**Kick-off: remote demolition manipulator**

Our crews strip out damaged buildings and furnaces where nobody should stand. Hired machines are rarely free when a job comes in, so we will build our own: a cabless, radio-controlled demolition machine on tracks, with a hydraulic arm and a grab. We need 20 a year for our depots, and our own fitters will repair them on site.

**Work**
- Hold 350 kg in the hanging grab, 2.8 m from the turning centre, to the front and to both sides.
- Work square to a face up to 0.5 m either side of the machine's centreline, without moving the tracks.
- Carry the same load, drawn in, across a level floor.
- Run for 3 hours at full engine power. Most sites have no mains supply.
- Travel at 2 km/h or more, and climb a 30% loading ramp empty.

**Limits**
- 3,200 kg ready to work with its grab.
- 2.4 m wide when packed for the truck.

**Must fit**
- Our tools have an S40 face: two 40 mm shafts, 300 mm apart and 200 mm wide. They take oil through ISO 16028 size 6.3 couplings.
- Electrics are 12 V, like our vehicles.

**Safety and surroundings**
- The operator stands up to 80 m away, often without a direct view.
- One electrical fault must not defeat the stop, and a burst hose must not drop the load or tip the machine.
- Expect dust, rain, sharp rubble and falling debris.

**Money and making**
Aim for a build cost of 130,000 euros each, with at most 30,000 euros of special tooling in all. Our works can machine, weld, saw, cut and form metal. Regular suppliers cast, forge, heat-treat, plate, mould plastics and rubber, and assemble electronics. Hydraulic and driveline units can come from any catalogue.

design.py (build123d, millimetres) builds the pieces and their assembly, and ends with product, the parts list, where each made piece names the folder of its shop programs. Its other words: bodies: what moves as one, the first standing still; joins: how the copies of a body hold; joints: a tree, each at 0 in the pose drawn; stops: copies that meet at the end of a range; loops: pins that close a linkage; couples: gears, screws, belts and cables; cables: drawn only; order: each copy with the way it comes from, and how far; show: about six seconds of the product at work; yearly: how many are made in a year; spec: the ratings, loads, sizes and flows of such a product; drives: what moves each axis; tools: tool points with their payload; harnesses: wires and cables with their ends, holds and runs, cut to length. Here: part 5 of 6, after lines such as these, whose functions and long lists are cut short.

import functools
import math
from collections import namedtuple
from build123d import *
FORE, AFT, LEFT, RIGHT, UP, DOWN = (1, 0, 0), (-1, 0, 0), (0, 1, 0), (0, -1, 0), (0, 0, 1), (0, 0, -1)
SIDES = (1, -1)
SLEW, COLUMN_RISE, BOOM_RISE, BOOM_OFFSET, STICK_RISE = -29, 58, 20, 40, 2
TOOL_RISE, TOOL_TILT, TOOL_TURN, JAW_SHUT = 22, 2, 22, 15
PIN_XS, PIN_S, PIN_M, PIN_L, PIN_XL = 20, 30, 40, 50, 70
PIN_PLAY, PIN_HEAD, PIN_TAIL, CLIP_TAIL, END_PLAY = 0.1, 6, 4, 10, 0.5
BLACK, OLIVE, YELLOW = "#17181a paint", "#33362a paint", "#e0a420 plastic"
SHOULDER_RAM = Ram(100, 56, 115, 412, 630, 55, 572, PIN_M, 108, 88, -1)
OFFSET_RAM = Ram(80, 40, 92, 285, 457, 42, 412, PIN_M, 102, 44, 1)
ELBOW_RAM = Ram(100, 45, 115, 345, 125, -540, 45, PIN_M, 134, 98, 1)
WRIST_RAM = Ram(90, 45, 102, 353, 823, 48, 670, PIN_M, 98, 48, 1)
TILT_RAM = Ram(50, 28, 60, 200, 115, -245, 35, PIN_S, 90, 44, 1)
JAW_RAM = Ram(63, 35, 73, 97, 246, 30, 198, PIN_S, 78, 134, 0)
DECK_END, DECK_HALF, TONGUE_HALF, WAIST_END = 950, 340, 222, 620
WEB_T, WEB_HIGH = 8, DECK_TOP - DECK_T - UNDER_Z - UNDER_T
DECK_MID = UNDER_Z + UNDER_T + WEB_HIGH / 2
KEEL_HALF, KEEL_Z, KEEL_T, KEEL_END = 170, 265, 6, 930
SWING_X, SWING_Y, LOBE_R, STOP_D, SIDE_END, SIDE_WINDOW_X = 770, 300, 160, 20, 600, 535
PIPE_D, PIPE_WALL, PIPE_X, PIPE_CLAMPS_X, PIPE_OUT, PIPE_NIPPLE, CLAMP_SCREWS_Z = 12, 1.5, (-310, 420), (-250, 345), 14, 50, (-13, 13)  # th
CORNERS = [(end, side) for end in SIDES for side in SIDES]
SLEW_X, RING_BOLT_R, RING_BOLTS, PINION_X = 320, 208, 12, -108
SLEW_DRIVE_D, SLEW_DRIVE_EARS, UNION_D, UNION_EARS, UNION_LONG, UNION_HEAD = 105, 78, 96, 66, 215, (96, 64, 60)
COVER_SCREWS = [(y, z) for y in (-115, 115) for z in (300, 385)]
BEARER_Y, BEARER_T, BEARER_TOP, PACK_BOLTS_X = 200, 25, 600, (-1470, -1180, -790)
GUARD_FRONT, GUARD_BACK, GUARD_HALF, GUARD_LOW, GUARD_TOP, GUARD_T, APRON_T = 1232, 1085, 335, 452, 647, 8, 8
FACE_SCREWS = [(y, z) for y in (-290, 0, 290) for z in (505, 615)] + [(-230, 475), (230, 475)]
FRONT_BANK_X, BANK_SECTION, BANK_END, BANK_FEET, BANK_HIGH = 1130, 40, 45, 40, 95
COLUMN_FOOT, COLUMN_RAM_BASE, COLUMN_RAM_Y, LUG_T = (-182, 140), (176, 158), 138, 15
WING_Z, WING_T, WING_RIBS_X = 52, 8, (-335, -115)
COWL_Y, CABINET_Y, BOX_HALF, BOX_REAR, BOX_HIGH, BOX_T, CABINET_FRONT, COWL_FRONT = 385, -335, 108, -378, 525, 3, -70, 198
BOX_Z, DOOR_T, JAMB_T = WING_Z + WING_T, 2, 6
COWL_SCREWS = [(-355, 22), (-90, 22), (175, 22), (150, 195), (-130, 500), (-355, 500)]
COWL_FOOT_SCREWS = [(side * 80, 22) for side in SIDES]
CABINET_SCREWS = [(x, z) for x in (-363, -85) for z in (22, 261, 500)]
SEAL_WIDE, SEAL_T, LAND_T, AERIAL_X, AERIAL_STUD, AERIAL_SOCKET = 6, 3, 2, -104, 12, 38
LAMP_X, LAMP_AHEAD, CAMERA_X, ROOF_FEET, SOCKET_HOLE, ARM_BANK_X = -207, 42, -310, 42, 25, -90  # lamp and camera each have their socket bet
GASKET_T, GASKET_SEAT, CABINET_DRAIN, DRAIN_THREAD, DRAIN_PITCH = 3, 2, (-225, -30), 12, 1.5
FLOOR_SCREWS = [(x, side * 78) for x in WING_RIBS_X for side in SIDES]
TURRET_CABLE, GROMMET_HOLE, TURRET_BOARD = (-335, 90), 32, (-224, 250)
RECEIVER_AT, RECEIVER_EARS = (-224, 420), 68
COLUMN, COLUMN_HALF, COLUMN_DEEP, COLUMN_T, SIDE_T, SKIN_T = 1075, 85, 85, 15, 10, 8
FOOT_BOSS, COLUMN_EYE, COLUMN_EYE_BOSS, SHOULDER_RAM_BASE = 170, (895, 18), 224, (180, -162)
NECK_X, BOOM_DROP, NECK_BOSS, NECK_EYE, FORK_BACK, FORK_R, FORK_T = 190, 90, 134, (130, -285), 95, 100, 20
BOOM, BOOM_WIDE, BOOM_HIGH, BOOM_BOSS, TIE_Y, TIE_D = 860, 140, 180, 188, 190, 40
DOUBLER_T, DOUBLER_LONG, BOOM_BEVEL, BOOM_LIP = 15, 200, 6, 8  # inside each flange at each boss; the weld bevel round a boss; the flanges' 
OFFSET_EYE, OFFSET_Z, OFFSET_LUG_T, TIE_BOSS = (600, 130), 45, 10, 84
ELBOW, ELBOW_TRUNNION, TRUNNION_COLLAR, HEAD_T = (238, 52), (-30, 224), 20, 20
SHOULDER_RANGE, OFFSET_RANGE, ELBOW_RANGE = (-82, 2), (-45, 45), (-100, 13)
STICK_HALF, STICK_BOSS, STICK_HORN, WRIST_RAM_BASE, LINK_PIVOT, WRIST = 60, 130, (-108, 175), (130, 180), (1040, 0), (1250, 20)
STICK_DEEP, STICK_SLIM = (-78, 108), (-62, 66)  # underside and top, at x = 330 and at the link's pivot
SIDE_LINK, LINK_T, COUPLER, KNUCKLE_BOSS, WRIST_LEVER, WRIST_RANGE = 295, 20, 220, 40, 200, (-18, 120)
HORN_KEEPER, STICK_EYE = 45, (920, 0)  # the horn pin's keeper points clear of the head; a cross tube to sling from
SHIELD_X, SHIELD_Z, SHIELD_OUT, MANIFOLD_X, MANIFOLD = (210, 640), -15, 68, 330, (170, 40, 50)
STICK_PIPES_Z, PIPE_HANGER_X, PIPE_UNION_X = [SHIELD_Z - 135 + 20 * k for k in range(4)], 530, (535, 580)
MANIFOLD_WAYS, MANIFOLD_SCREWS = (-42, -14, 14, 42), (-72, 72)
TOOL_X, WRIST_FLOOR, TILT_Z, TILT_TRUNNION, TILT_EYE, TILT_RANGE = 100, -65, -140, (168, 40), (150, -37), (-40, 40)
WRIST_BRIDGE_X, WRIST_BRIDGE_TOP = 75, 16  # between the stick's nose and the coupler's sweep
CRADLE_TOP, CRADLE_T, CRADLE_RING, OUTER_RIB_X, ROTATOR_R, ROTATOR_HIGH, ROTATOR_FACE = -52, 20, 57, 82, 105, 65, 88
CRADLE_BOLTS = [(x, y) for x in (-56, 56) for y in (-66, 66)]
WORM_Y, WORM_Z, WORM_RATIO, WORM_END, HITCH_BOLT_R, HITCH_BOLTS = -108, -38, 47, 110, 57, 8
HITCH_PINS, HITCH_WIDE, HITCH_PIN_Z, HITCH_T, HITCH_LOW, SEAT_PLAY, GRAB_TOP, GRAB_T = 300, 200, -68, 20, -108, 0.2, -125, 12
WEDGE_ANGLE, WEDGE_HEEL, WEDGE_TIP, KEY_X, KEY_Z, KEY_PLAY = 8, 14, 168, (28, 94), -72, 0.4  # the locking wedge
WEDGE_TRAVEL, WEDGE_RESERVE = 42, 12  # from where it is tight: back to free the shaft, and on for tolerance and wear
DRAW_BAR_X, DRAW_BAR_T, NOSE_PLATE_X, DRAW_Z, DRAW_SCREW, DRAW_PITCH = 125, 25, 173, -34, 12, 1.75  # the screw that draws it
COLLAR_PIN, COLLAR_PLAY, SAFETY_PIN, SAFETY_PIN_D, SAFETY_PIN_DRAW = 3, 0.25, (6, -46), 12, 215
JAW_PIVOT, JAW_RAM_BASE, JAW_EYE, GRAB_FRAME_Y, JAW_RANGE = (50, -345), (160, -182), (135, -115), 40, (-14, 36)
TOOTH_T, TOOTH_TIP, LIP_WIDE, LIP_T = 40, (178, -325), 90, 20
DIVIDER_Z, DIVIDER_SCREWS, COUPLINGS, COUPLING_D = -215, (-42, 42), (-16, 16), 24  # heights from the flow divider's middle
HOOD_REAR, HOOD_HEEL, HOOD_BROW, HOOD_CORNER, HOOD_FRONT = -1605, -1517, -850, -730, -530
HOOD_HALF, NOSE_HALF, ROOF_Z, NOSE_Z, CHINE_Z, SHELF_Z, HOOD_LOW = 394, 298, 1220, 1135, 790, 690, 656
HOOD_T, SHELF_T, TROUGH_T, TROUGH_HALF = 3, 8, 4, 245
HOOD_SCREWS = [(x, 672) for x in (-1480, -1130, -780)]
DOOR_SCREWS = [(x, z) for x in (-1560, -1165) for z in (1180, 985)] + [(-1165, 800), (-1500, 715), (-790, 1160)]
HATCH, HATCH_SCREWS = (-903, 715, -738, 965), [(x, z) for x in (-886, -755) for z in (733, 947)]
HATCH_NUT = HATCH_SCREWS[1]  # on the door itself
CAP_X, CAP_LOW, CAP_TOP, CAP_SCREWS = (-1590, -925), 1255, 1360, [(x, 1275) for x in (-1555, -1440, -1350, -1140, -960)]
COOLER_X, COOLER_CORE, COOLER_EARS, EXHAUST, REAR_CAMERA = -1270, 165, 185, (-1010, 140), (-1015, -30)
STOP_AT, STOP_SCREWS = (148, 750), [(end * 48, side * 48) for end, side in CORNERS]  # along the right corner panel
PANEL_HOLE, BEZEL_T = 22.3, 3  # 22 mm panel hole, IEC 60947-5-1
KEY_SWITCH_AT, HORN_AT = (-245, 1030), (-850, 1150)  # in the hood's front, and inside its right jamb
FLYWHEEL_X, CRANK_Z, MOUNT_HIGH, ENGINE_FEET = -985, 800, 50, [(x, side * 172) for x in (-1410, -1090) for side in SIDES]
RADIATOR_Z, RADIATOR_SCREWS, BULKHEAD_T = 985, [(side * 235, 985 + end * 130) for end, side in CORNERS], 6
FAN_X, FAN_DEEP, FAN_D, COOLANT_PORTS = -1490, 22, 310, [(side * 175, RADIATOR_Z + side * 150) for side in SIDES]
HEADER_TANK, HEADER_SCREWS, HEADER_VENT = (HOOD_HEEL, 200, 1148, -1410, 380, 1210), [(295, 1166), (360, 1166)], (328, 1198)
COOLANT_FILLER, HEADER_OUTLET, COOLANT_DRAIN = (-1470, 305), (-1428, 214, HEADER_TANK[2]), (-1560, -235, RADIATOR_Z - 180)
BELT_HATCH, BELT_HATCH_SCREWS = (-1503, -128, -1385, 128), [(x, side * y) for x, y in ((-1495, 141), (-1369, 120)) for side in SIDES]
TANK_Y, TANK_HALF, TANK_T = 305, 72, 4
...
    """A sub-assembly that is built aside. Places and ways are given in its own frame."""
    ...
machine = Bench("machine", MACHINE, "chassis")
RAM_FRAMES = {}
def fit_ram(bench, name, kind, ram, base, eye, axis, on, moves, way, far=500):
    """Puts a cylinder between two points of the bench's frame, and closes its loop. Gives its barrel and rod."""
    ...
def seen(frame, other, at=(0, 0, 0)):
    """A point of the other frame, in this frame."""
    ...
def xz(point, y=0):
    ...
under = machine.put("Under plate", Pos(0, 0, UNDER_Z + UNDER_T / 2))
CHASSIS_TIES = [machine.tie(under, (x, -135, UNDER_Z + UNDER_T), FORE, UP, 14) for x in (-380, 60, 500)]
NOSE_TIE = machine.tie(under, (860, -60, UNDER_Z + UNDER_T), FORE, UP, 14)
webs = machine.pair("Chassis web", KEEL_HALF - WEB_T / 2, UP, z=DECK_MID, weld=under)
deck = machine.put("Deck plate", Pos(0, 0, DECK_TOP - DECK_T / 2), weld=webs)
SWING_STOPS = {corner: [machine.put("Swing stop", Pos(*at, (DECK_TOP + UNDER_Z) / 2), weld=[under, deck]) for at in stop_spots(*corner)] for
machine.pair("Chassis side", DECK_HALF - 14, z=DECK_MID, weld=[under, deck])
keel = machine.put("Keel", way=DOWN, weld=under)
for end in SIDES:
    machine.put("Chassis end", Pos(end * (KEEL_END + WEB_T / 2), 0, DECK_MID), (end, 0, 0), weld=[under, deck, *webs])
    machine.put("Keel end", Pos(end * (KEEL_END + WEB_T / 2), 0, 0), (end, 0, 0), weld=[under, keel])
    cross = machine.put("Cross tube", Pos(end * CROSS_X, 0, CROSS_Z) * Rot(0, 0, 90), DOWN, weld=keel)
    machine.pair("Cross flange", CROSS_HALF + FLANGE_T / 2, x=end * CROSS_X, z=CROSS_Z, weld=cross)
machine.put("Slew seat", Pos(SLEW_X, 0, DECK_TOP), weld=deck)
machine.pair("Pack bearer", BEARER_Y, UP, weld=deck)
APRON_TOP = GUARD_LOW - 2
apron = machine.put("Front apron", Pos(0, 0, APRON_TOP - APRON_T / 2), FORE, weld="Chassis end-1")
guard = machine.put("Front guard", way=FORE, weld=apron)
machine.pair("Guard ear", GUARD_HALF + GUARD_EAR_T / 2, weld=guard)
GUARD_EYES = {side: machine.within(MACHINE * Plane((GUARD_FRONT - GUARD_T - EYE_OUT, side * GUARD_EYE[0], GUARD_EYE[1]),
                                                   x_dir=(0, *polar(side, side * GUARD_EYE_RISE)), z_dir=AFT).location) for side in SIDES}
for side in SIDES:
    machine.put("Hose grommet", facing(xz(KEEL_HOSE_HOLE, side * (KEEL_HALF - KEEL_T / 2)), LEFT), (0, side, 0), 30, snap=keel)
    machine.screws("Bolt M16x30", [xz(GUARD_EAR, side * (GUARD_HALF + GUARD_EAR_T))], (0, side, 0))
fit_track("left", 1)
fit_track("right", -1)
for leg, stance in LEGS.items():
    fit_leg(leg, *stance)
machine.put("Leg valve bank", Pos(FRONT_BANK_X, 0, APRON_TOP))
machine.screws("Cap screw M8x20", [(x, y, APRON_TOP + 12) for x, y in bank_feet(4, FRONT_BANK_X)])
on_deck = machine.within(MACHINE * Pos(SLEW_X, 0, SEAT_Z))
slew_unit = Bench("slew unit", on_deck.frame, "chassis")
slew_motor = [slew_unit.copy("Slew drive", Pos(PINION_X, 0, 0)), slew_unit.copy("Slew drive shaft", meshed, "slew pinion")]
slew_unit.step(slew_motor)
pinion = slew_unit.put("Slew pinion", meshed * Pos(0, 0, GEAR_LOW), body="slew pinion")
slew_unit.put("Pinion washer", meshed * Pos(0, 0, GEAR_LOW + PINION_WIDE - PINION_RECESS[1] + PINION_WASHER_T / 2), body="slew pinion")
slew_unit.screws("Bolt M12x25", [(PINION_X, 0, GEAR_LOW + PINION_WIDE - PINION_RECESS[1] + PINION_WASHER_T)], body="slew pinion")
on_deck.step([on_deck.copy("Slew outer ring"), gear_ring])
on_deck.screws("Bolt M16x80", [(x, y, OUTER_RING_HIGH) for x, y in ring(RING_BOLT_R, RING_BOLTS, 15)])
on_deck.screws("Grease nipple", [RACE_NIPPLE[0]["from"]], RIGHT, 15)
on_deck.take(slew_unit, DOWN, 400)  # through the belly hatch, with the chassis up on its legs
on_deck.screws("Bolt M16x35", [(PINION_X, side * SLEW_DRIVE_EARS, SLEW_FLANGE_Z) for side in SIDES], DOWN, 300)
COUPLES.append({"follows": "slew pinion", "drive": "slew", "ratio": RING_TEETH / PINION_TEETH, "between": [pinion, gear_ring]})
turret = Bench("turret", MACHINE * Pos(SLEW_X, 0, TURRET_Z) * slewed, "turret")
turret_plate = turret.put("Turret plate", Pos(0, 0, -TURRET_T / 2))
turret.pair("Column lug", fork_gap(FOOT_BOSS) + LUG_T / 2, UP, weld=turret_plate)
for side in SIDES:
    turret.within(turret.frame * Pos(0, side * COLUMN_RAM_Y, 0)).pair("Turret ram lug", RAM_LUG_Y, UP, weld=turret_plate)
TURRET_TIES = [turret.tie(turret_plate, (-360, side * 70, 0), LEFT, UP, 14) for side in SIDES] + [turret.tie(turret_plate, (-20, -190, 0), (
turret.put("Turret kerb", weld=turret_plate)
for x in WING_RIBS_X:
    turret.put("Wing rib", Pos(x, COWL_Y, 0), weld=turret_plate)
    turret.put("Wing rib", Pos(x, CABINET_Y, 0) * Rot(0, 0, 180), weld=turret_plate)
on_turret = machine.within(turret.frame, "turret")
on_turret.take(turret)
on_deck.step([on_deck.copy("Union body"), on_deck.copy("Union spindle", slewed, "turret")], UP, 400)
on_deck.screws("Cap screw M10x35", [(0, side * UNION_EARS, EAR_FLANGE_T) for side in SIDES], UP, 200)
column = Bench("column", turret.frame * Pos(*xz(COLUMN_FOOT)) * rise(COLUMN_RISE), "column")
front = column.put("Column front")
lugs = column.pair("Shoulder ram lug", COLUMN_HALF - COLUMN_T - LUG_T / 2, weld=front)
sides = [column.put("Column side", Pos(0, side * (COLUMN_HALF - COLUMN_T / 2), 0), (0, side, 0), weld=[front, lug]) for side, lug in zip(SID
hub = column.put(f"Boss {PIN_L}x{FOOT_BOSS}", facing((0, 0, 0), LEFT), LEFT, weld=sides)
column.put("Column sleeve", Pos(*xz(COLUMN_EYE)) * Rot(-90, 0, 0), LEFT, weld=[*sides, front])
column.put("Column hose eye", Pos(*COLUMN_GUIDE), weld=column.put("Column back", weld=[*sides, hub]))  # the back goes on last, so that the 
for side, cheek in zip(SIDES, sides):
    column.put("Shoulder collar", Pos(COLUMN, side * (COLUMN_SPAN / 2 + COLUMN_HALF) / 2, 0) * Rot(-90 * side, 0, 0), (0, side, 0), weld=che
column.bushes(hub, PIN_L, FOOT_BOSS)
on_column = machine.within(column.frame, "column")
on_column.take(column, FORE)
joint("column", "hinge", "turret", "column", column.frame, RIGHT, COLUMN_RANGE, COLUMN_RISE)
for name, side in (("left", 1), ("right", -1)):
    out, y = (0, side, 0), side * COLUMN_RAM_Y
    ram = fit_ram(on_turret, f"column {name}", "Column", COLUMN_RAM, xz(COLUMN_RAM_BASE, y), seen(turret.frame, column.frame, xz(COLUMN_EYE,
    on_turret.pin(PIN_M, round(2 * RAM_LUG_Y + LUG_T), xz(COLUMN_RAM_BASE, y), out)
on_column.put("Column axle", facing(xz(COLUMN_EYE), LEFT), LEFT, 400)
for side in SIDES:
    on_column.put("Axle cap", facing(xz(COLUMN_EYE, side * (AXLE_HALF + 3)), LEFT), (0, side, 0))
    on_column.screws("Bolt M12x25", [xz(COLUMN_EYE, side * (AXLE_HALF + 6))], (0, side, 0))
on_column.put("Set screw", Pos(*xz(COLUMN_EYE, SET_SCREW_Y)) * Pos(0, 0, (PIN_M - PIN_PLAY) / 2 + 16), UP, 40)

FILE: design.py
# ---- Neck, boom and head
def weld_fork(bench, at):
    """The two plates and the web that take one end of the boom."""
    web = bench.put("Fork web", at * Pos(FORK_BACK - NECK_X + FORK_T / 2, 0, 0))
    return [web] + [bench.put("Fork plate", Pos(0, 0, side * (FORK_IN + FORK_T / 2)) * at, (0, 0, side), weld=web) for side in SIDES]


neck = Bench("neck", column.frame * Pos(COLUMN, 0, 0) * rise(BOOM_RISE - COLUMN_RISE), "neck")
cheeks = neck.pair("Neck cheek", STICK_HALF - LUG_T / 2, AFT, weld=weld_fork(neck, Pos(NECK_X, 0, -BOOM_DROP)))
neck.bushes(neck.put(f"Boss {PIN_L}x{NECK_BOSS}", facing((0, 0, 0), LEFT), LEFT, weld=cheeks), PIN_L, NECK_BOSS)
on_neck = machine.within(neck.frame, "neck")
on_column.take(neck, FORE)
on_column.pin(PIN_L, COLUMN_SPAN, (COLUMN, 0, 0))
joint("shoulder", "hinge", "column", "neck", neck.frame, RIGHT, SHOULDER_RANGE, BOOM_RISE - COLUMN_RISE)
ram = fit_ram(on_column, "shoulder", "Shoulder", SHOULDER_RAM, xz(SHOULDER_RAM_BASE), seen(column.frame, neck.frame, xz(NECK_EYE)), LEFT, "column", "neck", (0.6, 0, -0.8), 700)
drive("shoulder", ram, 25500, 46000, 12)
on_column.pin(PIN_M, 2 * (COLUMN_HALF - COLUMN_T), xz(SHOULDER_RAM_BASE))
on_neck.pin(PIN_M, 2 * STICK_HALF, xz(NECK_EYE))

root = neck.frame * Pos(NECK_X, 0, -BOOM_DROP)
boom = Bench("boom", root * Rot(0, 0, BOOM_OFFSET), "boom")
DOUBLER_Z = BOOM_HIGH / 2 - SIDE_T - DOUBLER_T / 2
flanges = [boom.put("Boom flange", Pos(0, 0, (SIDE_T - BOOM_HIGH) / 2) * Rot(180, 0, 0))]
lower = [boom.put("Boom doubler", Pos(x, 0, -DOUBLER_Z) * Rot(0, 0, turn), weld=flanges) for x, turn in ((0, 0), (BOOM, 180))]
hubs = [boom.put(f"Boss {PIN_L}x{BOOM_BOSS}", Pos(x, 0, 0), weld=[*flanges, doubler]) for x, doubler in zip((0, BOOM), lower)]
upper = [boom.put("Boom doubler", Pos(x, 0, DOUBLER_Z) * Rot(0, 0, turn), weld=hub) for (x, turn), hub in zip(((0, 0), (BOOM, 180)), hubs)]
flanges.append(boom.put("Boom flange", Pos(0, 0, (BOOM_HIGH - SIDE_T) / 2), weld=hubs + upper))
webs = boom.pair("Boom web", BOOM_WIDE / 2 - BOOM_LIP - SKIN_T / 2, weld=flanges + lower + upper)  # last, so that the torch reaches the bosses from inside
OFFSET_SPAN = OFFSET_RAM.rod_eye + 2 + 2 * OFFSET_LUG_T
for side in SIDES:
    boom.put("Offset lug", Pos(0, 0, OFFSET_Z + side * (OFFSET_SPAN - OFFSET_LUG_T) / 2), LEFT, weld=webs[0])
for hub, x in zip(hubs, (0, BOOM)):
    boom.bushes(hub, PIN_L, BOOM_BOSS, (x, 0, 0), UP)
on_root, on_boom = machine.within(root, "neck"), machine.within(boom.frame, "boom")
on_boom.take(boom, FORE, 300)
on_root.pin(PIN_L, FORK_SPAN, way=UP, keeper=LEFT)
joint("offset", "hinge", "neck", "boom", root, UP, OFFSET_RANGE, BOOM_OFFSET)

head = Bench("head", boom.frame * Pos(BOOM, 0, 0) * Rot(0, 0, -BOOM_OFFSET), "head")
cheeks = head.pair("Head cheek", (HEAD_SPAN - HEAD_T) / 2, FORE, weld=weld_fork(head, Rot(0, 180, 0)))
head.put("Tie spacer", Pos(0, TIE_Y, fork_gap(TIE_BOSS)), LEFT, weld="Fork plate-3")
TRUNNION_SEATS = [Pos(*xz(ELBOW_TRUNNION)) * Rot(-90 * side, 0, 0) * Pos(0, 0, HEAD_SPAN / 2 + TRUNNION_COLLAR) for side in SIDES]
for seat, cheek in zip(TRUNNION_SEATS, cheeks):
    head.within(head.frame * seat).put("Trunnion collar", Pos(0, 0, -TRUNNION_COLLAR / 2), weld=cheek)
on_head = machine.within(head.frame, "head")
on_head.take(head, FORE, 300)
on_head.pin(PIN_L, FORK_SPAN, way=UP, keeper=LEFT)
joint("head", "hinge", "boom", "head", head.frame, UP)

tie = Bench("tie rod", root * Pos(0, TIE_Y, fork_gap(TIE_BOSS) - FORK_IN) * Rot(0, 0, BOOM_OFFSET), "tie rod")
tie_bar = tie.put("Tie bar")
hubs = [tie.put(f"Boss {PIN_M}x{TIE_BOSS}", Pos(x, 0, 0), weld=tie_bar) for x in (0, BOOM)]
for hub, x in zip(hubs, (0, BOOM)):
    tie.bushes(hub, PIN_M, TIE_BOSS, (x, 0, 0), UP)
on_root.take(tie, LEFT, 300)
ram = fit_ram(on_root, "offset", "Offset", OFFSET_RAM, (0, TIE_Y, OFFSET_Z), seen(root, boom.frame, (*OFFSET_EYE, OFFSET_Z)), DOWN, "neck", "boom",
              (*polar(1, 90 + BOOM_OFFSET), 0), 300)
drive("offset", ram, 9500, 13500, 15)
on_root.pin(PIN_M, FORK_SPAN, (0, TIE_Y, 0), UP, RIGHT, clipped=True, greased=("tail",))
on_boom.pin(PIN_M, OFFSET_SPAN, (*OFFSET_EYE, OFFSET_Z), UP)
on_head.pin(PIN_M, FORK_SPAN, (0, TIE_Y, 0), UP, RIGHT, clipped=True, greased=("tail",))
joint("tie rod", "hinge", "neck", "tie rod", tie.frame, UP)
LOOPS.append({"between": ["tie rod", "head"], "at": spot(tie.frame, (BOOM, 0, 0)), "axis": heading(tie.frame, UP)})

# ---- Stick
stick = Bench("stick", head.frame * Pos(*xz(ELBOW)) * rise(STICK_RISE - BOOM_RISE), "stick")
sides = stick.pair("Stick side", STICK_HALF - SIDE_T / 2, weld=stick.put("Stick belly"))
stick.put("Stick top", between((330, STICK_DEEP[1] - 12), (LINK_PIVOT[0], STICK_SLIM[1] - 12)) * Pos(-230, 0, 0), weld=sides)
seats = [(PIN_L, (0, 0)), (PIN_M, LINK_PIVOT), (PIN_M, WRIST)]
hubs = [stick.put(f"Boss {d}x{STICK_BOSS}", facing(xz(at), LEFT), LEFT, weld=sides) for d, at in seats]
stick.put(f"Boss {PIN_M}x{STICK_BOSS}", facing(xz(STICK_EYE), LEFT), LEFT, weld=sides)
for side, cheek in zip(SIDES, sides):
    stick.put("Pipe hanger", Pos(PIPE_HANGER_X, side * STICK_HALF, 0) * Rot(0, 0, 90 - 90 * side), (0, side, 0), weld=cheek)
    stick.put("Hose shield", Pos(0, side * STICK_HALF, SHIELD_Z) * Rot(90 - 90 * side, 0, 0), (0, side, 0), weld=cheek)
for hub, (d, at) in zip(hubs, seats):
    stick.bushes(hub, d, STICK_BOSS, xz(at))
for side in SIDES:
    stick.put("Stick manifold", Pos(MANIFOLD_X, side * (STICK_HALF + MANIFOLD[1] / 2), SHIELD_Z), DOWN)
    stick.screws("Cap screw M8x50", [(MANIFOLD_X + x, side * (STICK_HALF + MANIFOLD[1]), SHIELD_Z) for x in MANIFOLD_SCREWS], (0, side, 0), 90)
on_stick = machine.within(stick.frame, "stick")
on_stick.take(stick, FORE)
on_head.pin(PIN_L, HEAD_SPAN, xz(ELBOW))
joint("elbow", "hinge", "head", "stick", stick.frame, RIGHT, ELBOW_RANGE, STICK_RISE - BOOM_RISE)

ram = fit_ram(on_head, "elbow", "Elbow", ELBOW_RAM, xz(ELBOW_TRUNNION), seen(head.frame, stick.frame, xz(STICK_HORN)), LEFT, "head", "stick", UP)
drive("elbow", ram, 13400, 24000, 18)
for seat in (on_head.within(head.frame * at) for at in TRUNNION_SEATS):
    seat.put("Elbow trunnion", far=80)
    seat.screws("Cap screw M8x16", [(keeper_out(PIN_M), 0, PIN_HEAD)], far=30)
    seat.put("Grease nipple", Pos(0, 0, PIN_HEAD), far=15)
on_stick.pin(PIN_M, 2 * STICK_HALF, xz(STICK_HORN), keeper=xz(polar(1, HORN_KEEPER)), kind="Plain pin")


# ---- Wrist head and its linkage
wrist = Bench("wrist", stick.frame * Pos(*xz(WRIST)) * rise(TOOL_RISE - STICK_RISE), "wrist")
floor = wrist.put("Wrist floor", Pos(TOOL_X, 0, WRIST_FLOOR - LUG_T / 2))
cheeks = wrist.pair("Wrist cheek", CHEEK_Y, UP, weld=floor)
wrist.put("Wrist bridge", Pos(WRIST_BRIDGE_X, 0, 0), weld=[floor, *cheeks])
TILT_SPAN = TILT_RAM.base_eye + 2 + 2 * LUG_T
for end in SIDES:
    wrist.put("Tilt lug", Pos(TOOL_X + end * (FORK_IN + FORK_T / 2), 0, TILT_Z), DOWN, weld=floor)
    wrist.put("Tilt bracket", Pos(TOOL_X + end * (TILT_SPAN - LUG_T) / 2, 0, 0), LEFT, weld=[cheeks[0], floor])
on_wrist = machine.within(wrist.frame, "wrist")
on_wrist.take(wrist, DOWN, 300)
on_wrist.pin(PIN_M, CHEEK_SPAN, way=RIGHT, keeper=DOWN)
joint("wrist", "hinge", "stick", "wrist", wrist.frame, RIGHT, WRIST_RANGE, TOOL_RISE - STICK_RISE)

lever = polar(WRIST_LEVER, TOOL_RISE - STICK_RISE, WRIST)
apart = math.dist(LINK_PIVOT, lever)
link_frame = between(LINK_PIVOT, lever) * rise(math.degrees(math.acos((SIDE_LINK ** 2 + apart ** 2 - COUPLER ** 2) / (2 * SIDE_LINK * apart))))
knuckle = spot(link_frame, (SIDE_LINK, 0, 0))[::2]
coupler = Bench("coupler", stick.frame * between(knuckle, lever), "coupler")
hub = coupler.put(f"Boss {PIN_M}x{STICK_BOSS}", facing((COUPLER, 0, 0), LEFT))
plates = coupler.pair("Coupler plate", KNUCKLE_Y, weld=hub)
eyes = [coupler.put(f"Boss {PIN_M}x{KNUCKLE_BOSS}", facing((0, side * KNUCKLE_Y, 0), LEFT), (0, side, 0), weld=cheek) for side, cheek in zip(SIDES, plates)]
coupler.bushes(hub, PIN_M, STICK_BOSS, (COUPLER, 0, 0))
for side, eye in zip(SIDES, eyes):
    coupler.put(f"Bush {PIN_M}", facing((0, side * STICK_BOSS / 2, 0), (0, side, 0)), (0, side, 0), 2 * PIN_M, press=eye)
on_stick.take(coupler, UP, 300)
on_wrist.pin(PIN_M, CHEEK_SPAN, (WRIST_LEVER, 0, 0), RIGHT, DOWN)
ram = fit_ram(on_stick, "wrist", "Wrist", WRIST_RAM, xz(WRIST_RAM_BASE), xz(knuckle), LEFT, "stick", "side links", UP)
drive("wrist", ram, 4900, 17500, 30)
on_stick.pin(PIN_M, 2 * STICK_HALF, xz(WRIST_RAM_BASE))
on_links = machine.within(stick.frame * link_frame, "side links")
on_links.pair("Side link", (LINK_SPAN - LINK_T) / 2, UP)
on_links.pin(PIN_M, LINK_SPAN, way=RIGHT, kind="Link pin", clipped=True)
on_links.pin(PIN_M, LINK_SPAN, (SIDE_LINK, 0, 0), RIGHT, AFT, kind="Knuckle pin", clipped=True, greased=("head", "tail"))
joint("side links", "hinge", "stick", "side links", on_links.frame, RIGHT)
joint("coupler", "hinge", "side links", "coupler", coupler.frame, RIGHT)
LOOPS.append({"between": ["coupler", "wrist"], "at": spot(stick.frame, xz(lever)), "axis": heading(stick.frame, LEFT)})

# ---- Tilt cradle, rotator and hitch
cradle = Bench("cradle", wrist.frame * Pos(TOOL_X, 0, TILT_Z) * Rot(TOOL_TILT, 0, 0), "cradle")
cradle_plate = cradle.put("Cradle plate", Pos(0, 0, CRADLE_TOP - CRADLE_T / 2))
CRADLE_SPAN = TILT_RAM.rod_eye + 2 + 2 * LUG_T
ribs = [cradle.put("Cradle rib", Pos(end * (CRADLE_SPAN - LUG_T) / 2, 0, 0), weld=cradle_plate) for end in SIDES]
ribs += [cradle.put("Cradle end rib", Pos(end * OUTER_RIB_X, 0, 0), weld=cradle_plate) for end in SIDES]
cradle.bushes(cradle.put(f"Boss {PIN_L}x{BOOM_BOSS}", facing((0, 0, 0), FORE), FORE, weld=ribs), PIN_L, BOOM_BOSS, axis=FORE)
gearbox = cradle.within(cradle.frame * Pos(0, 0, CRADLE_TOP - CRADLE_T))
output, worm_axis = Pos(0, 0, -ROTATOR_FACE) * Rot(0, 0, TOOL_TURN), Pos(0, WORM_Y, WORM_Z)
gears = [gearbox.copy("Rotator worm", worm_axis, "worm"), gearbox.copy("Rotator wheel", output, "grab")]
gearbox.step([gearbox.copy("Rotator housing"), *gears], DOWN)
gearbox.screws("Cap screw M16x40", [(x, y, CRADLE_T) for x, y in CRADLE_BOLTS])
orbital = [gearbox.copy("Rotator motor", worm_axis * Pos(WORM_END, 0, 0)), gearbox.copy("Rotator motor shaft", worm_axis * Pos(WORM_END, 0, 0), "worm")]
gearbox.step(orbital, FORE)
gearbox.screws("Cap screw M12x30", [(x + 12, y, z) for x, y, z in ORBITAL_EARS], FORE)
hitch = Bench("hitch", gearbox.frame * output, "grab")
hitch_plate = hitch.put("Hitch plate", Pos(0, 0, -HITCH_T / 2))
hitch_cheeks = hitch.pair("Hitch cheek", HITCH_OUT - HITCH_T / 2, DOWN, weld=hitch_plate)
hitch.put("Hitch nose", Pos(NOSE_PLATE_X, 0, 0), FORE, weld=[hitch_plate, *hitch_cheeks])
wedge = Bench("hitch wedge", hitch.frame, "hitch wedge")
draw_bar = wedge.put("Wedge draw bar", Pos(DRAW_BAR_X, 0, 0))
wedges = wedge.pair("Hitch wedge", WEDGE_IN + HITCH_T / 2, weld=draw_bar)
hitch.take(wedge, DOWN, 150)
hitch.put("Wedge key", Pos(0, 0, KEY_Z), LEFT, body=wedge.body, weld=wedges)
draw_head = Plane((NOSE_PLATE_X + LUG_T / 2, 0, DRAW_Z), x_dir=LEFT, z_dir=FORE).location
hitch.put("Castle nut M12", draw_head * Pos(0, 0, -LUG_T - COLLAR_PLAY) * Rot(0, 180, 0), DOWN, 100, "hitch screw")
draw_screw = hitch.put("Draw screw", draw_head, FORE, 120, "hitch screw")
hitch.put("Spring pin 3x16", Pos(NOSE_PLATE_X + LUG_T / 2 - COLLAR_PIN_DEEP, 0, DRAW_Z), DOWN, 100, "hitch screw", press=draw_screw)
unpinned = {"hitch safety pin": SAFETY_PIN_DRAW}
joint("hitch screw", "hinge", "grab", "hitch screw", hitch.frame * draw_head, UP, (0, WEDGE_TRAVEL / DRAW_PITCH * 360), after=unpinned)
joint("hitch wedge", "slide", "grab", wedge.body, hitch.frame * Pos(sum(KEY_X) / 2, 0, KEY_Z), AFT, (0, WEDGE_TRAVEL), after=unpinned)  # it ends on the tool's shaft
COUPLES.append({"follows": "hitch wedge", "drive": "hitch screw", "ratio": DRAW_PITCH / 360, "between": [draw_bar, draw_screw]})
on_cradle, on_grab = machine.within(cradle.frame, "cradle"), machine.within(hitch.frame, "grab")
on_cradle.take(cradle, DOWN, 300)
on_wrist.pin(PIN_L, FORK_SPAN, (TOOL_X, 0, TILT_Z), FORE, LEFT)
joint("tilt", "hinge", "wrist", "cradle", cradle.frame, FORE, TILT_RANGE, TOOL_TILT)
ram = fit_ram(on_wrist, "tilt", "Tilt", TILT_RAM, (TOOL_X, *TILT_TRUNNION), seen(wrist.frame, cradle.frame, (0, *TILT_EYE)), AFT, "wrist", "cradle", LEFT, 300)
drive("tilt", ram, 3000, 5700, 16)
for side in SIDES:
    seat = on_wrist.within(wrist.frame * Pos(TOOL_X, *TILT_TRUNNION) * Rot(0, 0, 90) * Rot(-90 * side, 0, 0) * Pos(0, 0, TILT_SPAN / 2))
    seat.put("Trunnion pin", far=45)
    seat.screws("Cap screw M8x20", [(u, v, PIN_HEAD) for u, v in TRUNNION_SCREWS], far=30)
    seat.put("Grease nipple", Pos(0, 0, PIN_HEAD), far=15)
on_cradle.pin(PIN_S, CRADLE_SPAN, (0, *TILT_EYE), FORE, LEFT)
on_grab.take(hitch, DOWN, 200)
on_grab.screws("Cap screw M16x40", [(x, y, -HITCH_T) for x, y in HITCH_SCREWS], DOWN, 120)
joint("rotator", "hinge", "cradle", "grab", hitch.frame, UP)
joint("worm", "hinge", "cradle", "worm", gearbox.frame * worm_axis, FORE)
COUPLES.append({"follows": "worm", "drive": "rotator", "ratio": WORM_RATIO, "between": gears, "unit": True})
drive("rotator", orbital, 2000, 3000, 50)

# ---- Grab
grab = Bench("grab", hitch.frame, "grab")
grab_top = grab.put("Grab top", Pos(0, 0, GRAB_TOP - GRAB_T / 2))
grab.pair("Grab ear", (HITCH_WIDE + GRAB_T) / 2, UP, weld=grab_top)
frames = grab.pair("Grab frame", GRAB_FRAME_Y + LUG_T / 2, DOWN, weld=grab_top)
pivots = [(end * JAW_PIVOT[0], 0, JAW_PIVOT[1]) for end in SIDES]
hubs = [grab.put(f"Boss {PIN_M}x{STICK_BOSS}", facing(at, LEFT), LEFT, weld=frames) for at in pivots]
for end, side in CORNERS:
    grab.put("Grab rib", Pos(end * 38, 0, 0) * Rot(0, 0, 90 - 90 * side), (0, side, 0), weld=[grab_top, frames[side < 0]])
for hub, at in zip(hubs, pivots):
    grab.bushes(hub, PIN_M, STICK_BOSS, at)
grab.put("Flow divider", Pos(0, -GRAB_FRAME_Y, DIVIDER_Z), FORE)
grab.screws("Cap screw M8x25", [(0, -GRAB_FRAME_Y - LUG_T, DIVIDER_Z + z) for z in DIVIDER_SCREWS], RIGHT)
grab.screws("Quick coupling", [(0, -GRAB_FRAME_Y, DIVIDER_Z + z) for z in COUPLINGS], RIGHT, 100)
for name, turn, teeth in (("front jaw", 0, (0,)), ("rear jaw", 180, (-44, 44))):
    half = grab.within(grab.frame * Rot(0, 0, turn))
    jaw = Bench(name, half.frame * Pos(*xz(JAW_PIVOT)) * rise(-JAW_SHUT), name)
    shell = [jaw.put("Jaw back")]
    shell.append(jaw.put("Jaw lip", between(*JAW_BACK[:2]) * Pos(0, 0, SKIN_T + LIP_T / 2), AFT, weld=shell))
    for y in teeth:
        jaw.put("Jaw tooth", Pos(0, y, 0), (0.6, 0, -0.8), weld=shell)
    jaw.pair("Jaw side", CHEEK_Y, weld=shell)
    joint(name, "hinge", "grab", name, jaw.frame, LEFT, JAW_RANGE, JAW_SHUT)
    ram = fit_ram(half, name, "Jaw", JAW_RAM, xz(JAW_RAM_BASE), seen(half.frame, jaw.frame, xz(JAW_EYE)), RIGHT, "grab", name, FORE, 200)
    drive(name, ram, 4400, 8200, 16)
    half.pin(PIN_S, 2 * (GRAB_FRAME_Y + LUG_T), xz(JAW_RAM_BASE), keeper=UP)
    half.take(jaw, FORE, 300)
    on_jaw = grab.within(jaw.frame, name)
    on_jaw.pin(PIN_M, CHEEK_SPAN, way=RIGHT if turn else LEFT)
    on_jaw.pin(PIN_S, CHEEK_SPAN, xz(JAW_EYE), keeper=AFT)
grab.pin(PIN_M, HITCH_WIDE + 2 * GRAB_T, xz(HITCH_SPOTS[1]), keeper=DOWN, kind="Plain pin")
on_grab.take(grab, AFT, 400)
on_grab.pin(PIN_M, HITCH_WIDE + 2 * GRAB_T, xz(HITCH_SPOTS[0]), keeper=DOWN, kind="Plain pin")
safety = facing(xz(SAFETY_PIN, HITCH_OUT), LEFT)
on_grab.put("Hitch safety pin", safety, LEFT, SAFETY_PIN_DRAW, "hitch safety pin")
joint("hitch safety pin", "slide", "grab", "hitch safety pin", hitch.frame * safety, UP, (0, SAFETY_PIN_DRAW), comes_out=True)
GRIP = (0, 0, -690)
load = Pos(*GRIP) * Rot(-28, 0, 0) * Pos(0, 75, -24)
on_grab.put("Concrete block", load, DOWN, 500, "block")
joint("block", "slide", "grab", "block", grab.frame * Pos(*GRIP), DOWN, (0, 400), loose=True)  # the jaws grip it, and it falls when they open


# ---- Power pack
pack = Bench("power pack", MACHINE, "chassis")
trough = pack.put("Pack trough")
for side in SIDES:
    pack.nuts(6, [xz(at, side * (HOOD_HALF - TROUGH_T)) for at in HOOD_SCREWS], (0, -side, 0), trough)
pack.nuts(6, [(x, y, TROUGH_FLOOR) for x, y in BELT_HATCH_SCREWS], UP, trough)
shelf = pack.put("Pack shelf", Pos(0, 0, SHELF_Z - SHELF_T / 2), weld=trough)
pack.put("Battery frame", Pos(BATTERY_X, -TANK_Y, SHELF_Z + TROUGH_T / 2), weld=shelf)
TROUGH_TIE = pack.tie(trough, (-765, -100, TROUGH_FLOOR), FORE, UP, 14)
pack.put("Pack tail", way=AFT, weld=pack.put("Trough end", Pos(HOOD_HEEL - BULKHEAD_T / 2, 0, 0), AFT, weld=[trough, shelf]))
pack.step([pack.copy("Engine mount", Pos(x, y, TROUGH_FLOOR)) for x, y in ENGINE_FEET])
pack.screws("Bolt M10x16", [(x, y, BEARER_TOP) for x, y in ENGINE_FEET], DOWN)
machine.take(pack)
machine.screws("Bolt M12x25", [(x, side * BEARER_Y, TROUGH_FLOOR) for x in PACK_BOLTS_X for side in SIDES])
machine.put("Diesel engine", far=700)
machine.screws("Cap screw M10x25", [(x, y, FOOT_Z + 12) for x, y in ENGINE_FEET], far=650)
machine.put("Radiator", way=AFT, far=150)
machine.screws("Cap screw M8x16", [(HOOD_HEEL, y, z) for y, z in RADIATOR_SCREWS], FORE)
machine.screws("Drain plug", [COOLANT_DRAIN], DOWN, 150)
machine.put("Belt hatch", Pos(0, 0, BEARER_TOP - HOOD_T / 2), DOWN, 100)
machine.screws("Button screw M6x12", [(x, y, BEARER_TOP - HOOD_T) for x, y in BELT_HATCH_SCREWS], DOWN)
machine.put("Heat shield")
machine.screws("Button screw M8x12", [(x, y, z + DOOR_T) for x, y, z in SILENCER_BOSSES])
machine.put("Pump", Pos(FLYWHEEL_X, 0, CRANK_Z), FORE, 60)
machine.screws("Cap screw M12x35", [(x + 14, y, z) for x, y, z in PUMP_EARS], FORE, 450)
inlet = machine.within(MACHINE * Pos(FLYWHEEL_X, 0, CRANK_Z) * Plane(PUMP_INLET, x_dir=xz(polar(1, 180 + ELBOW_DIP)), z_dir=LEFT).location)
inlet.put("Hose fitting DN38", far=40)


def fit_port(bench, wall, at, way, fitting):
    face = facing(Vector(at) + Vector(way) * SMALL_PORT.deep, way)
    bench.put("Weld socket M18", face, way, 40, weld=wall)
    bench.put(fitting, face, way, 40)


for kind, tank, side, *ports in (("Oil", OIL_TANK, 1, (OIL_DRAIN, "Hose fitting DN10")),
                                 ("Fuel", FUEL_TANK, -1, (FUEL_OUTLET, "Hose fitting DN6"), (FUEL_RETURN, "Hose fitting DN6"))):
    vessel = Bench(f"{kind.lower()} tank", MACHINE * Pos(tank[0], side * TANK_Y, SHELF_Z + SHELF_T), "chassis")
    inward = (0, -side, 0)
    shell = [vessel.put(f"{kind} tank floor", Pos(0, 0, -SHELF_T / 2))]
    shell.append(vessel.put(f"{kind} tank wrap", weld=shell))
    if tank is FUEL_TANK:
        shell.append(vessel.put("Fuel tank end", Pos(TANK_T / 2 - tank[1], 0, 0), AFT, weld=shell))
    vessel.put(f"{kind} tank side", Pos(0, side * (TANK_HALF + TANK_T / 2), 0), weld=shell)
    wall = vessel.put(f"{kind} tank port side", Pos(0, -side * (TANK_HALF + TANK_T / 2), 0), weld=shell)
    vessel.put("Filler neck", Pos(FILLER_X, 0, tank[2]), weld=shell[1])
    fit_port(vessel, shell[0], (FILLER_X, 0, -SHELF_T), DOWN, "Drain plug")
    for at, fitting in ports:
        fit_port(vessel, wall, xz(at, -side * (TANK_HALF + TANK_T)), inward, fitting)
    if tank is OIL_TANK:
        outlet = vessel.within(vessel.frame * Plane(xz(OIL_OUTLET, -TANK_HALF - TANK_T - SUCTION_PROUD), x_dir=xz(polar(1, -COCK_DIP)), z_dir=inward).location)
        outlet.put("Weld socket M48", far=40, weld=wall)
        outlet.put("Suction cock", far=40)
        for y, z in TRAVEL_DRAINS:
            fit_port(vessel, shell[1], (tank[1], y, z), FORE, "Hose fitting DN10")
        vessel.put("Filter pad", Pos(FILTER_X, 0, tank[2] + SHELF_T / 2), weld=shell[1])
        vessel.put("Return filter", Pos(FILTER_X, 0, tank[2] + SHELF_T))
        vessel.screws("Cap screw M6x16", [(x, y, tank[2] + SHELF_T + 10) for x, y in FILTER_SCREWS])
    machine.lift_in(vessel, (0, 0, 30), (0, side * 80, 0), (0, 0, 600))  # lowered beside the engine, and slid in
    machine.screws("Cap screw M8x16", [(x, y, SHELF_Z + SHELF_T) for x, y in tank_screws(tank, tank[0], side * TANK_Y)])
machine.put("Header tank")
machine.screws("Cap screw M8x16", [(RADIATOR_FACE, y, z) for y, z in HEADER_SCREWS], AFT)
REAR_BANK = MACHINE * Pos(REAR_BANK_X, 0, SHELF_Z)
machine.within(REAR_BANK).put("Main valve bank")
machine.screws("Cap screw M8x20", [(x, y, SHELF_Z + 12) for x, y in bank_feet(8, REAR_BANK_X)])


# ---- Battery, relay box and hood
BATTERY_AT, RELAY_BOX_AT = MACHINE * Pos(BATTERY_X, -TANK_Y, SHELF_Z), MACHINE * Pos(RELAY_BOX_X, -TANK_Y, SHELF_Z)
machine.within(RELAY_BOX_AT).put("Relay box")
machine.screws("Cap screw M6x16", [(x, y, SHELF_Z + 10) for x, y in RELAY_BOX_SCREWS])
machine.within(BATTERY_AT).put("Battery")
machine.within(BATTERY_AT).put("Battery strap")
machine.screws("Button screw M6x10", [(x, y, SHELF_Z + 2) for x, y in STRAP_SCREWS])


def corner_frame(side):
    """The middle plane of a corner panel, x running forward along it."""
    return Pos(HOOD_CORNER, side * HOOD_HALF, 0) * Rot(0, 0, -side * math.degrees(math.atan2(CORNER_RUN.Y, CORNER_RUN.X))) * Pos(0, side * HOOD_T / 2, 0)


def fit_on_roof(bench, at, *pieces):
    """A lamp or a camera on its gasket."""
    seat = bench.within(bench.frame * at)
    seat.put("Roof gasket", Pos(0, 0, GASKET_T / 2), far=30)
    unit = [seat.copy(piece) for piece in pieces]
    seat.step(unit)
    seat.screws("Cap screw M5x12", [(x, y, 5) for x, y in foot_screws()], far=30)
    return unit


hood = Bench("hood", MACHINE, "chassis")
skin = hood.put("Hood skin")
hood.nuts(6, [(x, y, ROOF_Z - HOOD_T) for x, y in COOLER_SCREWS], DOWN, skin)
jambs = hood.pair("Hood jamb", HOOD_HALF + JAMB_T / 2, weld=skin)
HOOD_TIES = [hood.tie(jambs[1], (x, -HOOD_HALF, z), UP, LEFT, 13) for x, z in ((-750, 900), (-800, 1060))]
hood.pair("Cap post", HOOD_HALF - HOOD_T - JAMB_T / 2, UP, weld=skin)
nose = hood.put("Hood front", Pos(HOOD_FRONT + HOOD_T / 2, 0, 0), FORE, weld=skin)
for name, side, jamb in zip(("left", "right"), SIDES, jambs):
    hood.put(f"Hood corner {name}", corner_frame(side), (0.6, 0.8 * side, 0), weld=[skin, jamb, nose])
stop_panel = hood.within(MACHINE * corner_frame(-1) * Pos(*xz(STOP_AT, -HOOD_T / 2 - DOOR_T)) * Rot(90, 0, 0))
stop_panel.nuts(6, [(u, v, -DOOR_T - HOOD_T) for u, v in STOP_SCREWS], DOWN, "Hood corner right-1")
hood.put("Oil cooler", Pos(COOLER_X, 0, ROOF_Z))
hood.screws("Button screw M6x12", [(x, y, ROOF_Z + 3) for x, y in COOLER_SCREWS])
stop_panel.put("Stop plate", Pos(0, 0, -DOOR_T / 2))
stop_panel.screws("Button screw M6x10", [(u, v, 0) for u, v in STOP_SCREWS])
stop_panel.put("Stop bezel", Pos(0, 0, BEZEL_T / 2))
stop_panel.put("Stop button", Pos(0, 0, BEZEL_T))
stop_panel.put("Switch nut", Pos(0, 0, -DOOR_T - 3), DOWN, 60)
key_panel, horn_seat = hood.within(MACHINE * facing((HOOD_FRONT + HOOD_T, *KEY_SWITCH_AT), FORE)), hood.within(MACHINE * facing(xz(HORN_AT, -HOOD_HALF), LEFT))
key_panel.put("Key switch")
key_panel.put("Switch nut", Pos(0, 0, -HOOD_T - 3), DOWN, 60)
horn_seat.put("Horn", far=60)
machine.take(hood, UP, 700)
for at, lid in zip(NECKS, ("Filler cap", "Filler cap", "Pressure cap")):
    machine.put("Neck grommet", Pos(*at, ROOF_Z - HOOD_T / 2), UP, 150, snap=skin)
    machine.put(lid, Pos(*at, NECK_TOP), UP, 40)
for side in SIDES:
    machine.screws("Button screw M6x16", [xz(at, side * (HOOD_HALF + JAMB_T)) for at in HOOD_SCREWS], (0, side, 0), 30)
cap = Bench("cooler cap", MACHINE, "chassis")
cap.nuts(5, [(x, y, CAP_TOP - HOOD_T) for x, y in foot_screws(*REAR_CAMERA)], DOWN, cap.put("Cooler cap"))
machine.take(cap, far=300)
for side in SIDES:
    machine.screws("Button screw M6x10", [xz(at, side * HOOD_HALF) for at in CAP_SCREWS], (0, side, 0))
fit_on_roof(machine, Pos(*REAR_CAMERA, CAP_TOP) * Rot(0, 0, 180), "Rear camera")

# ---- Valve cowl and electrical cabinet
BOXES, BOX_TIES = {}, {}

for kind, y, side in (("Cowl", COWL_Y, 1), ("Cabinet", CABINET_Y, -1)):
    case = Bench(kind.lower(), turret.frame * Pos(0, y, BOX_Z), "turret")
    shell = [case.put(f"{kind} floor", Pos(0, 0, -WING_T / 2))]
    shell.append(case.put(f"{kind} shell", weld=shell))
    if kind == "Cowl":
        case.put("Cowl cleat", Pos(COWL_FRONT - BOX_T - JAMB_T / 2, 0, 0), LEFT, weld=shell[0])
        case.screws("Button screw M6x10", [(COWL_FRONT, *at) for at in COWL_FOOT_SCREWS], FORE)
    case.nuts(5, [(x, y, BOX_HIGH - BOX_T) for x, y in foot_screws(LAMP_X) + foot_screws(CAMERA_X)], DOWN, shell[1])
    if kind == "Cabinet":
        case.put("Cabinet rear", Pos(BOX_REAR + BOX_T / 2, 0, 0), AFT, weld=shell)
    BOX_TIES[kind.lower()] = case.tie(f"{kind} rear-1" if side < 0 else shell[1], (BOX_REAR + BOX_T, 0, 170), UP, FORE, 13)
    case.put(f"{kind} back", Pos(0, -side * (BOX_HALF + JAMB_T / 2), 0), weld=shell)
    case.put(f"{kind} jamb", Pos(0, side * (BOX_HALF + JAMB_T / 2), 0), weld=shell)
    if kind == "Cabinet":
        case.put("Cabinet land", Pos(0, side * (BOX_HALF + JAMB_T + LAND_T / 2), 0), (0, side, 0), weld="Cabinet jamb-1")
        case.put("Cabinet seal", Pos(0, side * (BOX_HALF + JAMB_T + SEAL_T / 2), 0), (0, side, 0), glue="Cabinet jamb-1")
        case.screws("Breather drain", [(*CABINET_DRAIN, -WING_T)], DOWN, 20)
    case.put("Cable seal" if kind == "Cabinet" else "Grommet", facing(xz(TURRET_CABLE, -side * (BOX_HALF + JAMB_T / 2)), LEFT), (0, -side, 0), 30, snap=f"{kind} back-1")
    BOXES[kind] = fitted = machine.within(case.frame, "turret")
    fitted.take(case)
    fitted.path([fitted.copy("Bolt M8x20", Pos(*at)) for at in FLOOR_SCREWS], (0, 0, 80), (0, side * 400, 0))
    JOINS.append([*fit_on_roof(fitted, Pos(LAMP_X, 0, BOX_HIGH), "Work lamp", "Work lamp lens"), "glue"])  # bonded in by the lamp's maker
    fit_on_roof(fitted, Pos(CAMERA_X, 0, BOX_HIGH), "Camera")
cowl, cabinet = BOXES["Cowl"], BOXES["Cabinet"]
ARM_BANK = cowl.frame * Pos(ARM_BANK_X, 0, 0) * Rot(0, 0, -90)
cowl.path([cowl.within(ARM_BANK).copy("Arm valve bank")], (0, 0, 60), (0, 300, 0))
cowl.path([cowl.copy("Bolt M8x20", Pos(*at, 12)) for at in ARM_BANK_FEET], (0, 0, 70), (0, 400, 0))
cabinet.put("Aerial", Pos(AERIAL_X, 0, BOX_HIGH), far=100)
cabinet.path([cabinet.copy("Aerial nut", Pos(AERIAL_X, 0, BOX_HIGH - BOX_T - 2.5))], (0, 0, -80), (-50, 0, 0), (0, -300, 0))
panel = cabinet.within(cabinet.frame * Pos(0, BOX_HALF, 0) * Rot(90, 0, 0))
on_board = panel.within(panel.frame * Pos(*TURRET_BOARD, STANDOFF))
on_board.screws("Standoff", [(u, v, -STANDOFF) for u, v in BOARD_SCREWS])
on_board.put("Control board")
on_board.screws("Cap screw M3x6", [(u, v, BOARD_T) for u, v in BOARD_SCREWS])
panel.put("Radio receiver", Pos(*RECEIVER_AT))
panel.screws("Cap screw M5x10", [(u, v, 5) for u, v in RECEIVER_SCREWS])


# ---- Pipe and covers of the chassis
pipe = Bench("signal pipe", MACHINE * Pos(0, 14 - DECK_HALF - WEB_T / 2 - PIPE_OUT, DECK_MID), "chassis")
tube = pipe.put("Signal pipe", facing((PIPE_X[0], 0, 0), FORE))
for x, tip, way in zip(PIPE_CLAMPS_X, PIPE_X, (AFT, FORE)):
    pipe.put("Pipe clamp", Pos(x, PIPE_OUT, 0), way, 120, clamp=tube)
    pipe.put("Pipe union", facing((tip, 0, 0), way), way, 30, crimp=tube)
machine.take(pipe, RIGHT, 100)
machine.within(pipe.frame).screws("Cap screw M6x35", [(x, -PIPE_OUT, z) for x in PIPE_CLAMPS_X for z in CLAMP_SCREWS_Z], RIGHT)
machine.put("Belly hatch", Pos(0, 0, KEEL_Z - 2), DOWN, 100)
machine.screws("Button screw M6x10", [(x, y, KEEL_Z - 4) for x, y in BELLY_SCREWS], DOWN)
machine.put("Face plate", Pos(GUARD_FRONT + 1.5, 0, 0), FORE)
machine.screws("Button screw M8x12", [(GUARD_FRONT + 3, y, z) for y, z in FACE_SCREWS], FORE)
for end in SIDES:
    machine.put("Keel cover", Pos(end * (KEEL_END + WEB_T + 1.5), 0, 0), (end, 0, 0))
    machine.screws("Button screw M8x12", [(end * (KEEL_END + WEB_T + 3), y, z) for y, z in COVER_SCREWS], (end, 0, 0))


# ---- Doors
for kind, side, spots, land in (("Cowl", 1, COWL_SCREWS, 0), ("Cabinet", -1, CABINET_SCREWS, LAND_T)):
    face = BOX_HALF + JAMB_T + land + DOOR_T
    door = Bench(f"{kind.lower()} door", BOXES[kind].frame, "turret")
    sheet = door.put(f"{kind} door", Pos(0, side * (face - DOOR_T / 2), 0))
    if kind == "Cowl":
        door.nuts(6, [xz(at, face - DOOR_T) for at in COWL_HATCH_SCREWS], RIGHT, sheet)
    BOXES[kind].take(door, (0, side, 0), 60)
    BOXES[kind].screws("Button screw M6x10", [xz(at, side * face) for at in spots], (0, side, 0))
cowl.put("Cowl hatch", Pos(0, BOX_HALF + JAMB_T + 1.5 * DOOR_T, 0), LEFT, 60)
cowl.screws("Button screw M6x10", [xz(at, BOX_HALF + JAMB_T + 2 * DOOR_T) for at in COWL_HATCH_SCREWS], LEFT)
for name, side in zip(("left", "right"), SIDES):
    face = HOOD_HALF + JAMB_T + DOOR_T
    door = Bench(f"{name} hood door", MACHINE, "chassis")
    door.nuts(6, [xz(HATCH_NUT, side * (face - DOOR_T))], (0, -side, 0), door.put("Hood door", Pos(0, side * (face - DOOR_T / 2), 0)))
    machine.take(door, (0, side, 0), 60)
    machine.screws("Button screw M6x10", [xz(at, side * face) for at in DOOR_SCREWS], (0, side, 0))
    machine.put("Service hatch", Pos(0, side * (face + DOOR_T / 2), 0), (0, side, 0), 60)
    machine.screws("Button screw M6x10", [xz(at, side * (face + DOOR_T)) for at in HATCH_SCREWS], (0, side, 0))


# ======================================================================== Hoses
CABLES = []
Mark = namedtuple("Mark", "body at way")


def marks(bench, *points, way=None):
    """Places on a link that a hose passes; with a way, nipples that point that way, or an eye."""
    return [Mark(bench.body, Vector(spot(bench.frame, at)), way and Vector(heading(bench.frame, way))) for at in points]


def through(before, mark, after):
    return mark if mark.way else mark._replace(way=((mark.at - before).normalized() + (after - mark.at).normalized()).normalized())


def draw_line(d, finish, route):
    CABLES.append({"d": d, "finish": finish, "through": [[m.body, [round(v, 2) for v in m.at], [round(v, 4) for v in m.way]] for m in route]})


class Hoses:
    """Hoses that run side by side."""

    def __init__(self, starts, d=HOSE, finish="black rubber"):
        self.routes, self.d, self.finish = [start if isinstance(start, list) else [start] for start in starts], d, finish

    def via(self, way, wrapped=None, toward=None):
        """Leads the bundle on; wrapped gives the first and last place of its yellow spiral wrap."""
        count, radius = len(self.routes), 0
        if count > 1:
            radius = (self.d + 1) / 2 / math.sin(math.pi / count)
        last = sum((route[-1].at for route in self.routes), Vector()) / count
        across, places = self.routes[0][-1].at - last + Vector(0.01, 0.02, 0.03), [last] + [mark.at for mark in way]
        places.append(toward or 2 * places[-1] - places[-2])
        way = [through(a, mark, b) for a, mark, b in zip(places, way, places[2:])]
        for mark in way:
            across = (across - mark.way * across.dot(mark.way)).normalized()
            for route, (u, v) in zip(self.routes, ring(radius, count)):
                route.append(mark._replace(at=mark.at + across * u + mark.way.cross(across) * v))
        if wrapped:
            draw_line(round(2 * radius + self.d + 2 * WRAP_T), YELLOW, way[wrapped[0]:wrapped[1] + 1])
        return self

    def split(self, *counts):
        return [Hoses([self.routes.pop(0) for _ in range(count)], self.d) for count in counts]

    def to(self, ends, way=(), wrapped=None):
        if way:
            self.via(way, wrapped, sum((end.at + end.way * 2 * self.d for end in ends), Vector()) / len(ends))
        ends = min((ends, ends[::-1]), key=lambda order: sum((end.at - route[-1].at).length for end, route in zip(order, self.routes)))
        for route, end in zip(self.routes, ends):
            route = route + [end._replace(way=-end.way)]
            draw_line(self.d, self.finish, [route[0], *[through(a.at, mark, b.at) for a, mark, b in zip(route, route[1:], route[2:])], route[-1]])


def barrel(name):
    return Bench(name, RAM_FRAMES[name][1], f"{name} barrel")


def nipples(name):
    return marks(barrel(name), *ram_ports(RAM_FRAMES[name][0]), way=AFT)


def section(bank, sections, *numbers):
    """The hoses of these sections."""
    return Hoses(marks(bank, *[port for k in numbers for port in bank_ports(sections)[k]], way=UP))


def manifold(side, pair, way):
    """Two of the four ways of a stick manifold, from above or below."""
    return marks(stick, *[(MANIFOLD_X + x, side * (STICK_HALF + MANIFOLD[1] / 2), SHIELD_Z + way[2] * MANIFOLD[2] / 2) for x in MANIFOLD_WAYS[2 * pair:2 * pair + 2]], way=way)


def piped(side, pair):
    """Steel pipes that loop from under a stick manifold and run forward. Gives their unions."""
    unions = []
    for k, port in enumerate(manifold(side, pair, DOWN), 2 * pair):
        x, y, z = MANIFOLD_X + MANIFOLD_WAYS[k], side * (STICK_HALF + MANIFOLD[1] / 2), STICK_PIPES_Z[k]
        Hoses([port], PIPE_D, "zinc steel").to(marks(stick, (PIPE_UNION_X[0], y, z), way=AFT), marks(stick, (x + SHIELD_Z - MANIFOLD[2] / 2 - z, y, z), way=FORE))
        union = marks(stick, *[(end, y, z) for end in PIPE_UNION_X], way=FORE)
        draw_line(HOSE + 3, "zinc steel", union)
        unions.append(union[1])
    return unions


def banjo(bench, mouth, out, way):
    """A banjo on a port that faces out. Gives its hose's end, which points along way."""
    foot, eye, head = [Vector(mouth) + Vector(out) * high for high in (0, BANJO_HIGH / 2, BANJO_HIGH)]
    draw_line(BANJO_D, "zinc steel", marks(bench, foot, head, way=out))
    return marks(bench, eye, way=way)


def tank_port(tank, side, at):
    """The mouth of a fitting in a tank's inner side."""
    return marks(machine, (tank[0] + at[0], side * (TANK_Y - TANK_HALF - TANK_T - SMALL_PORT.deep - SMALL_PORT.ferrule), SHELF_Z + SHELF_T + at[1]), way=(0, -side, 0))


def union_port(angle, z):
    return marks(on_deck, (*polar(UNION_D / 2, angle), z), way=(*polar(1, angle), 0))


front_bank, rear_bank, arm_bank = machine.within(MACHINE * Pos(FRONT_BANK_X, 0, APRON_TOP)), machine.within(REAR_BANK), turret.within(ARM_BANK)

# ---- Supply: tank, pump, main bank; back through cooler and filter. 90 l/min make 5.3 m/s under pressure and 3 m/s in the return
PLATE_Y, PLATE_TOP, CARRY_Y = 4 * BANK_SECTION + BANK_END / 2, BANK_HIGH + 5, bank_ports(8)[CARRY_OVER][0][1]
DRAIN, SPILL = [(tank[0] + x, SHELF_Z + SHELF_T + z) for tank, (x, z) in ((OIL_TANK, OIL_DRAIN), (FUEL_TANK, FUEL_RETURN))]
Hoses(marks(outlet, (COCK_LONG, 0, COCK_OUT), way=FORE), SUCTION_HOSE).to(marks(inlet, (ELBOW_LONG, 0, ELBOW_OUT), way=FORE))  # it lies across the engine's shake
Hoses(marks(machine, (-825, 0, CRANK_Z + 65), way=UP), PRESSURE_HOSE).to(marks(rear_bank, (-25, PLATE_Y, PLATE_TOP), way=UP),
    marks(machine, (-765, 90, 965), way=(0.55, 0.835, 0)))
Hoses(marks(rear_bank, (25, PLATE_Y, PLATE_TOP), way=UP), RETURN_HOSE).to(marks(machine, (COOLER_X + COOLER_CORE, 60, ROOF_Z - 35), way=FORE),
    marks(machine, (-690, 140, 1040), (-880, 70, 1175)))

Hoses(marks(machine, (COOLER_X + 75, COOLER_CORE, ROOF_Z - 35), way=LEFT), RETURN_HOSE).to(marks(machine, (OIL_TANK[0] + FILTER_X - 37, TANK_Y, 1178), way=AFT))
Hoses(tank_port(FUEL_TANK, -1, FUEL_OUTLET), SMALL_HOSE).to(marks(machine, (-1255, -105, 740), way=RIGHT))
Hoses(marks(machine, xz(SPILL, -105), way=RIGHT), SMALL_HOSE).to(tank_port(FUEL_TANK, -1, FUEL_RETURN))
Hoses(marks(machine, (DRAIN[0], 36, CRANK_Z + 65), way=UP)).to(tank_port(OIL_TANK, 1, OIL_DRAIN))  # the pump's case drain
Hoses(marks(machine, (-890, 0, CRANK_Z + 105), way=UP), SMALL_HOSE).to(marks(rear_bank, (-52, PLATE_Y, 80), way=AFT), marks(machine, (-850, 70, 950), (-785, 160, 860)))  # load signal
for at, port in zip(COOLANT_PORTS, (marks(machine, (-1410, 80, 1065), way=UP), marks(machine, (-1400, -105, 800), way=RIGHT))):
    Hoses(marks(machine, (RADIATOR_FACE, *at), way=FORE), 30).to(port)
Hoses(marks(machine, (-1580, 260, RADIATOR_Z + 180), way=LEFT), SMALL_HOSE).to(marks(machine, (HOOD_HEEL, *HEADER_VENT), way=AFT))  # the radiator's vent rises to the header tank
Hoses(marks(machine, HEADER_OUTLET, way=DOWN), 20).to(marks(machine, (-1418, 105, 950), way=LEFT), marks(machine, (-1424, 210, 1050), way=DOWN))  # which fills the water pump's inlet

# ---- Pressure, return and load signal go on from the carry-over block through the rotary union to the arm's bank, and from its galleries to the front bank
Hoses(marks(rear_bank, (-28, CARRY_Y, 6), way=DOWN), PRESSURE_HOSE).to(union_port(115, -180),
    marks(machine, (-680, -15, 460), (-560, 10, 315), (-250, 100, 315)) + marks(machine, (170, 132, 378), way=FORE))  # all three keep out of the slew drive's way down
Hoses(marks(rear_bank, (24, CARRY_Y, 6), way=DOWN), RETURN_HOSE).to(union_port(-115, -75),
    marks(machine, (-645, -20, 500), (-500, -30, 355), (-110, -55, 355), (35, -80, 440)) + marks(machine, (175, -134, 486), way=FORE))
Hoses(marks(rear_bank, (20, CARRY_Y, BANK_HIGH), way=UP), SMALL_HOSE).to(union_port(110, -90),
    marks(machine, (-612, -15, 835), (HOSE_DROP_X + 4, -10, 770), (HOSE_DROP_X, 0, 560), (-450, 5, 475)) + marks(machine, (190, 122, 472), way=FORE))
Hoses(union_port(50, -180), LEG_FEED).to(marks(front_bank, (-52, 102, 30), way=AFT), marks(machine, (560, 85, 430), (KEEL_END - 80, 100, 480)))
Hoses(union_port(-50, -130), LEG_FEED).to(marks(front_bank, (-52, -102, 30), way=AFT), marks(machine, (520, -80, 490), (KEEL_END - 80, -100, 490)))
Hoses(marks(rear_bank, (36, -PLATE_Y, PLATE_TOP), way=UP), SMALL_HOSE).to(marks(pipe, (PIPE_X[0] - PIPE_NIPPLE, 0, 0), way=AFT),
    marks(machine, (-595, -195, 845), (-548, -212, 770), (-545, -260, 595), (-515, -356, 555), (-455, -355, 492)))
Hoses(marks(pipe, (PIPE_X[1] + PIPE_NIPPLE, 0, 0), way=FORE), SMALL_HOSE).to(marks(front_bank, (-52, -102, 70), way=AFT),
    marks(machine, (SIDE_WINDOW_X + 10, -290, DECK_MID)) + marks(machine, (SIDE_WINDOW_X + 20, -KEEL_HALF, DECK_MID), way=LEFT) + marks(machine, (640, -105, 515), (KEEL_END, -70, 505)))
section(rear_bank, 8, 4).to(marks(on_deck, (PINION_X - 42, 0, -225), (PINION_X - 42, 0, -195), way=AFT),
    marks(machine, (-615, 35, 885), (HOSE_DROP_X + 18, 50, 800), (HOSE_DROP_X, 50, 470), (-450, 35, 360), (0, 0, 352)))
for d, start, end in ((PRESSURE_HOSE, (-30, 28), 29), (RETURN_HOSE, (26, 32), 76)):
    Hoses(marks(turret, xz(start, UNION_HEAD[1] / 2), way=LEFT), d).to(marks(arm_bank, (52, PLATE_Y, end), way=FORE))
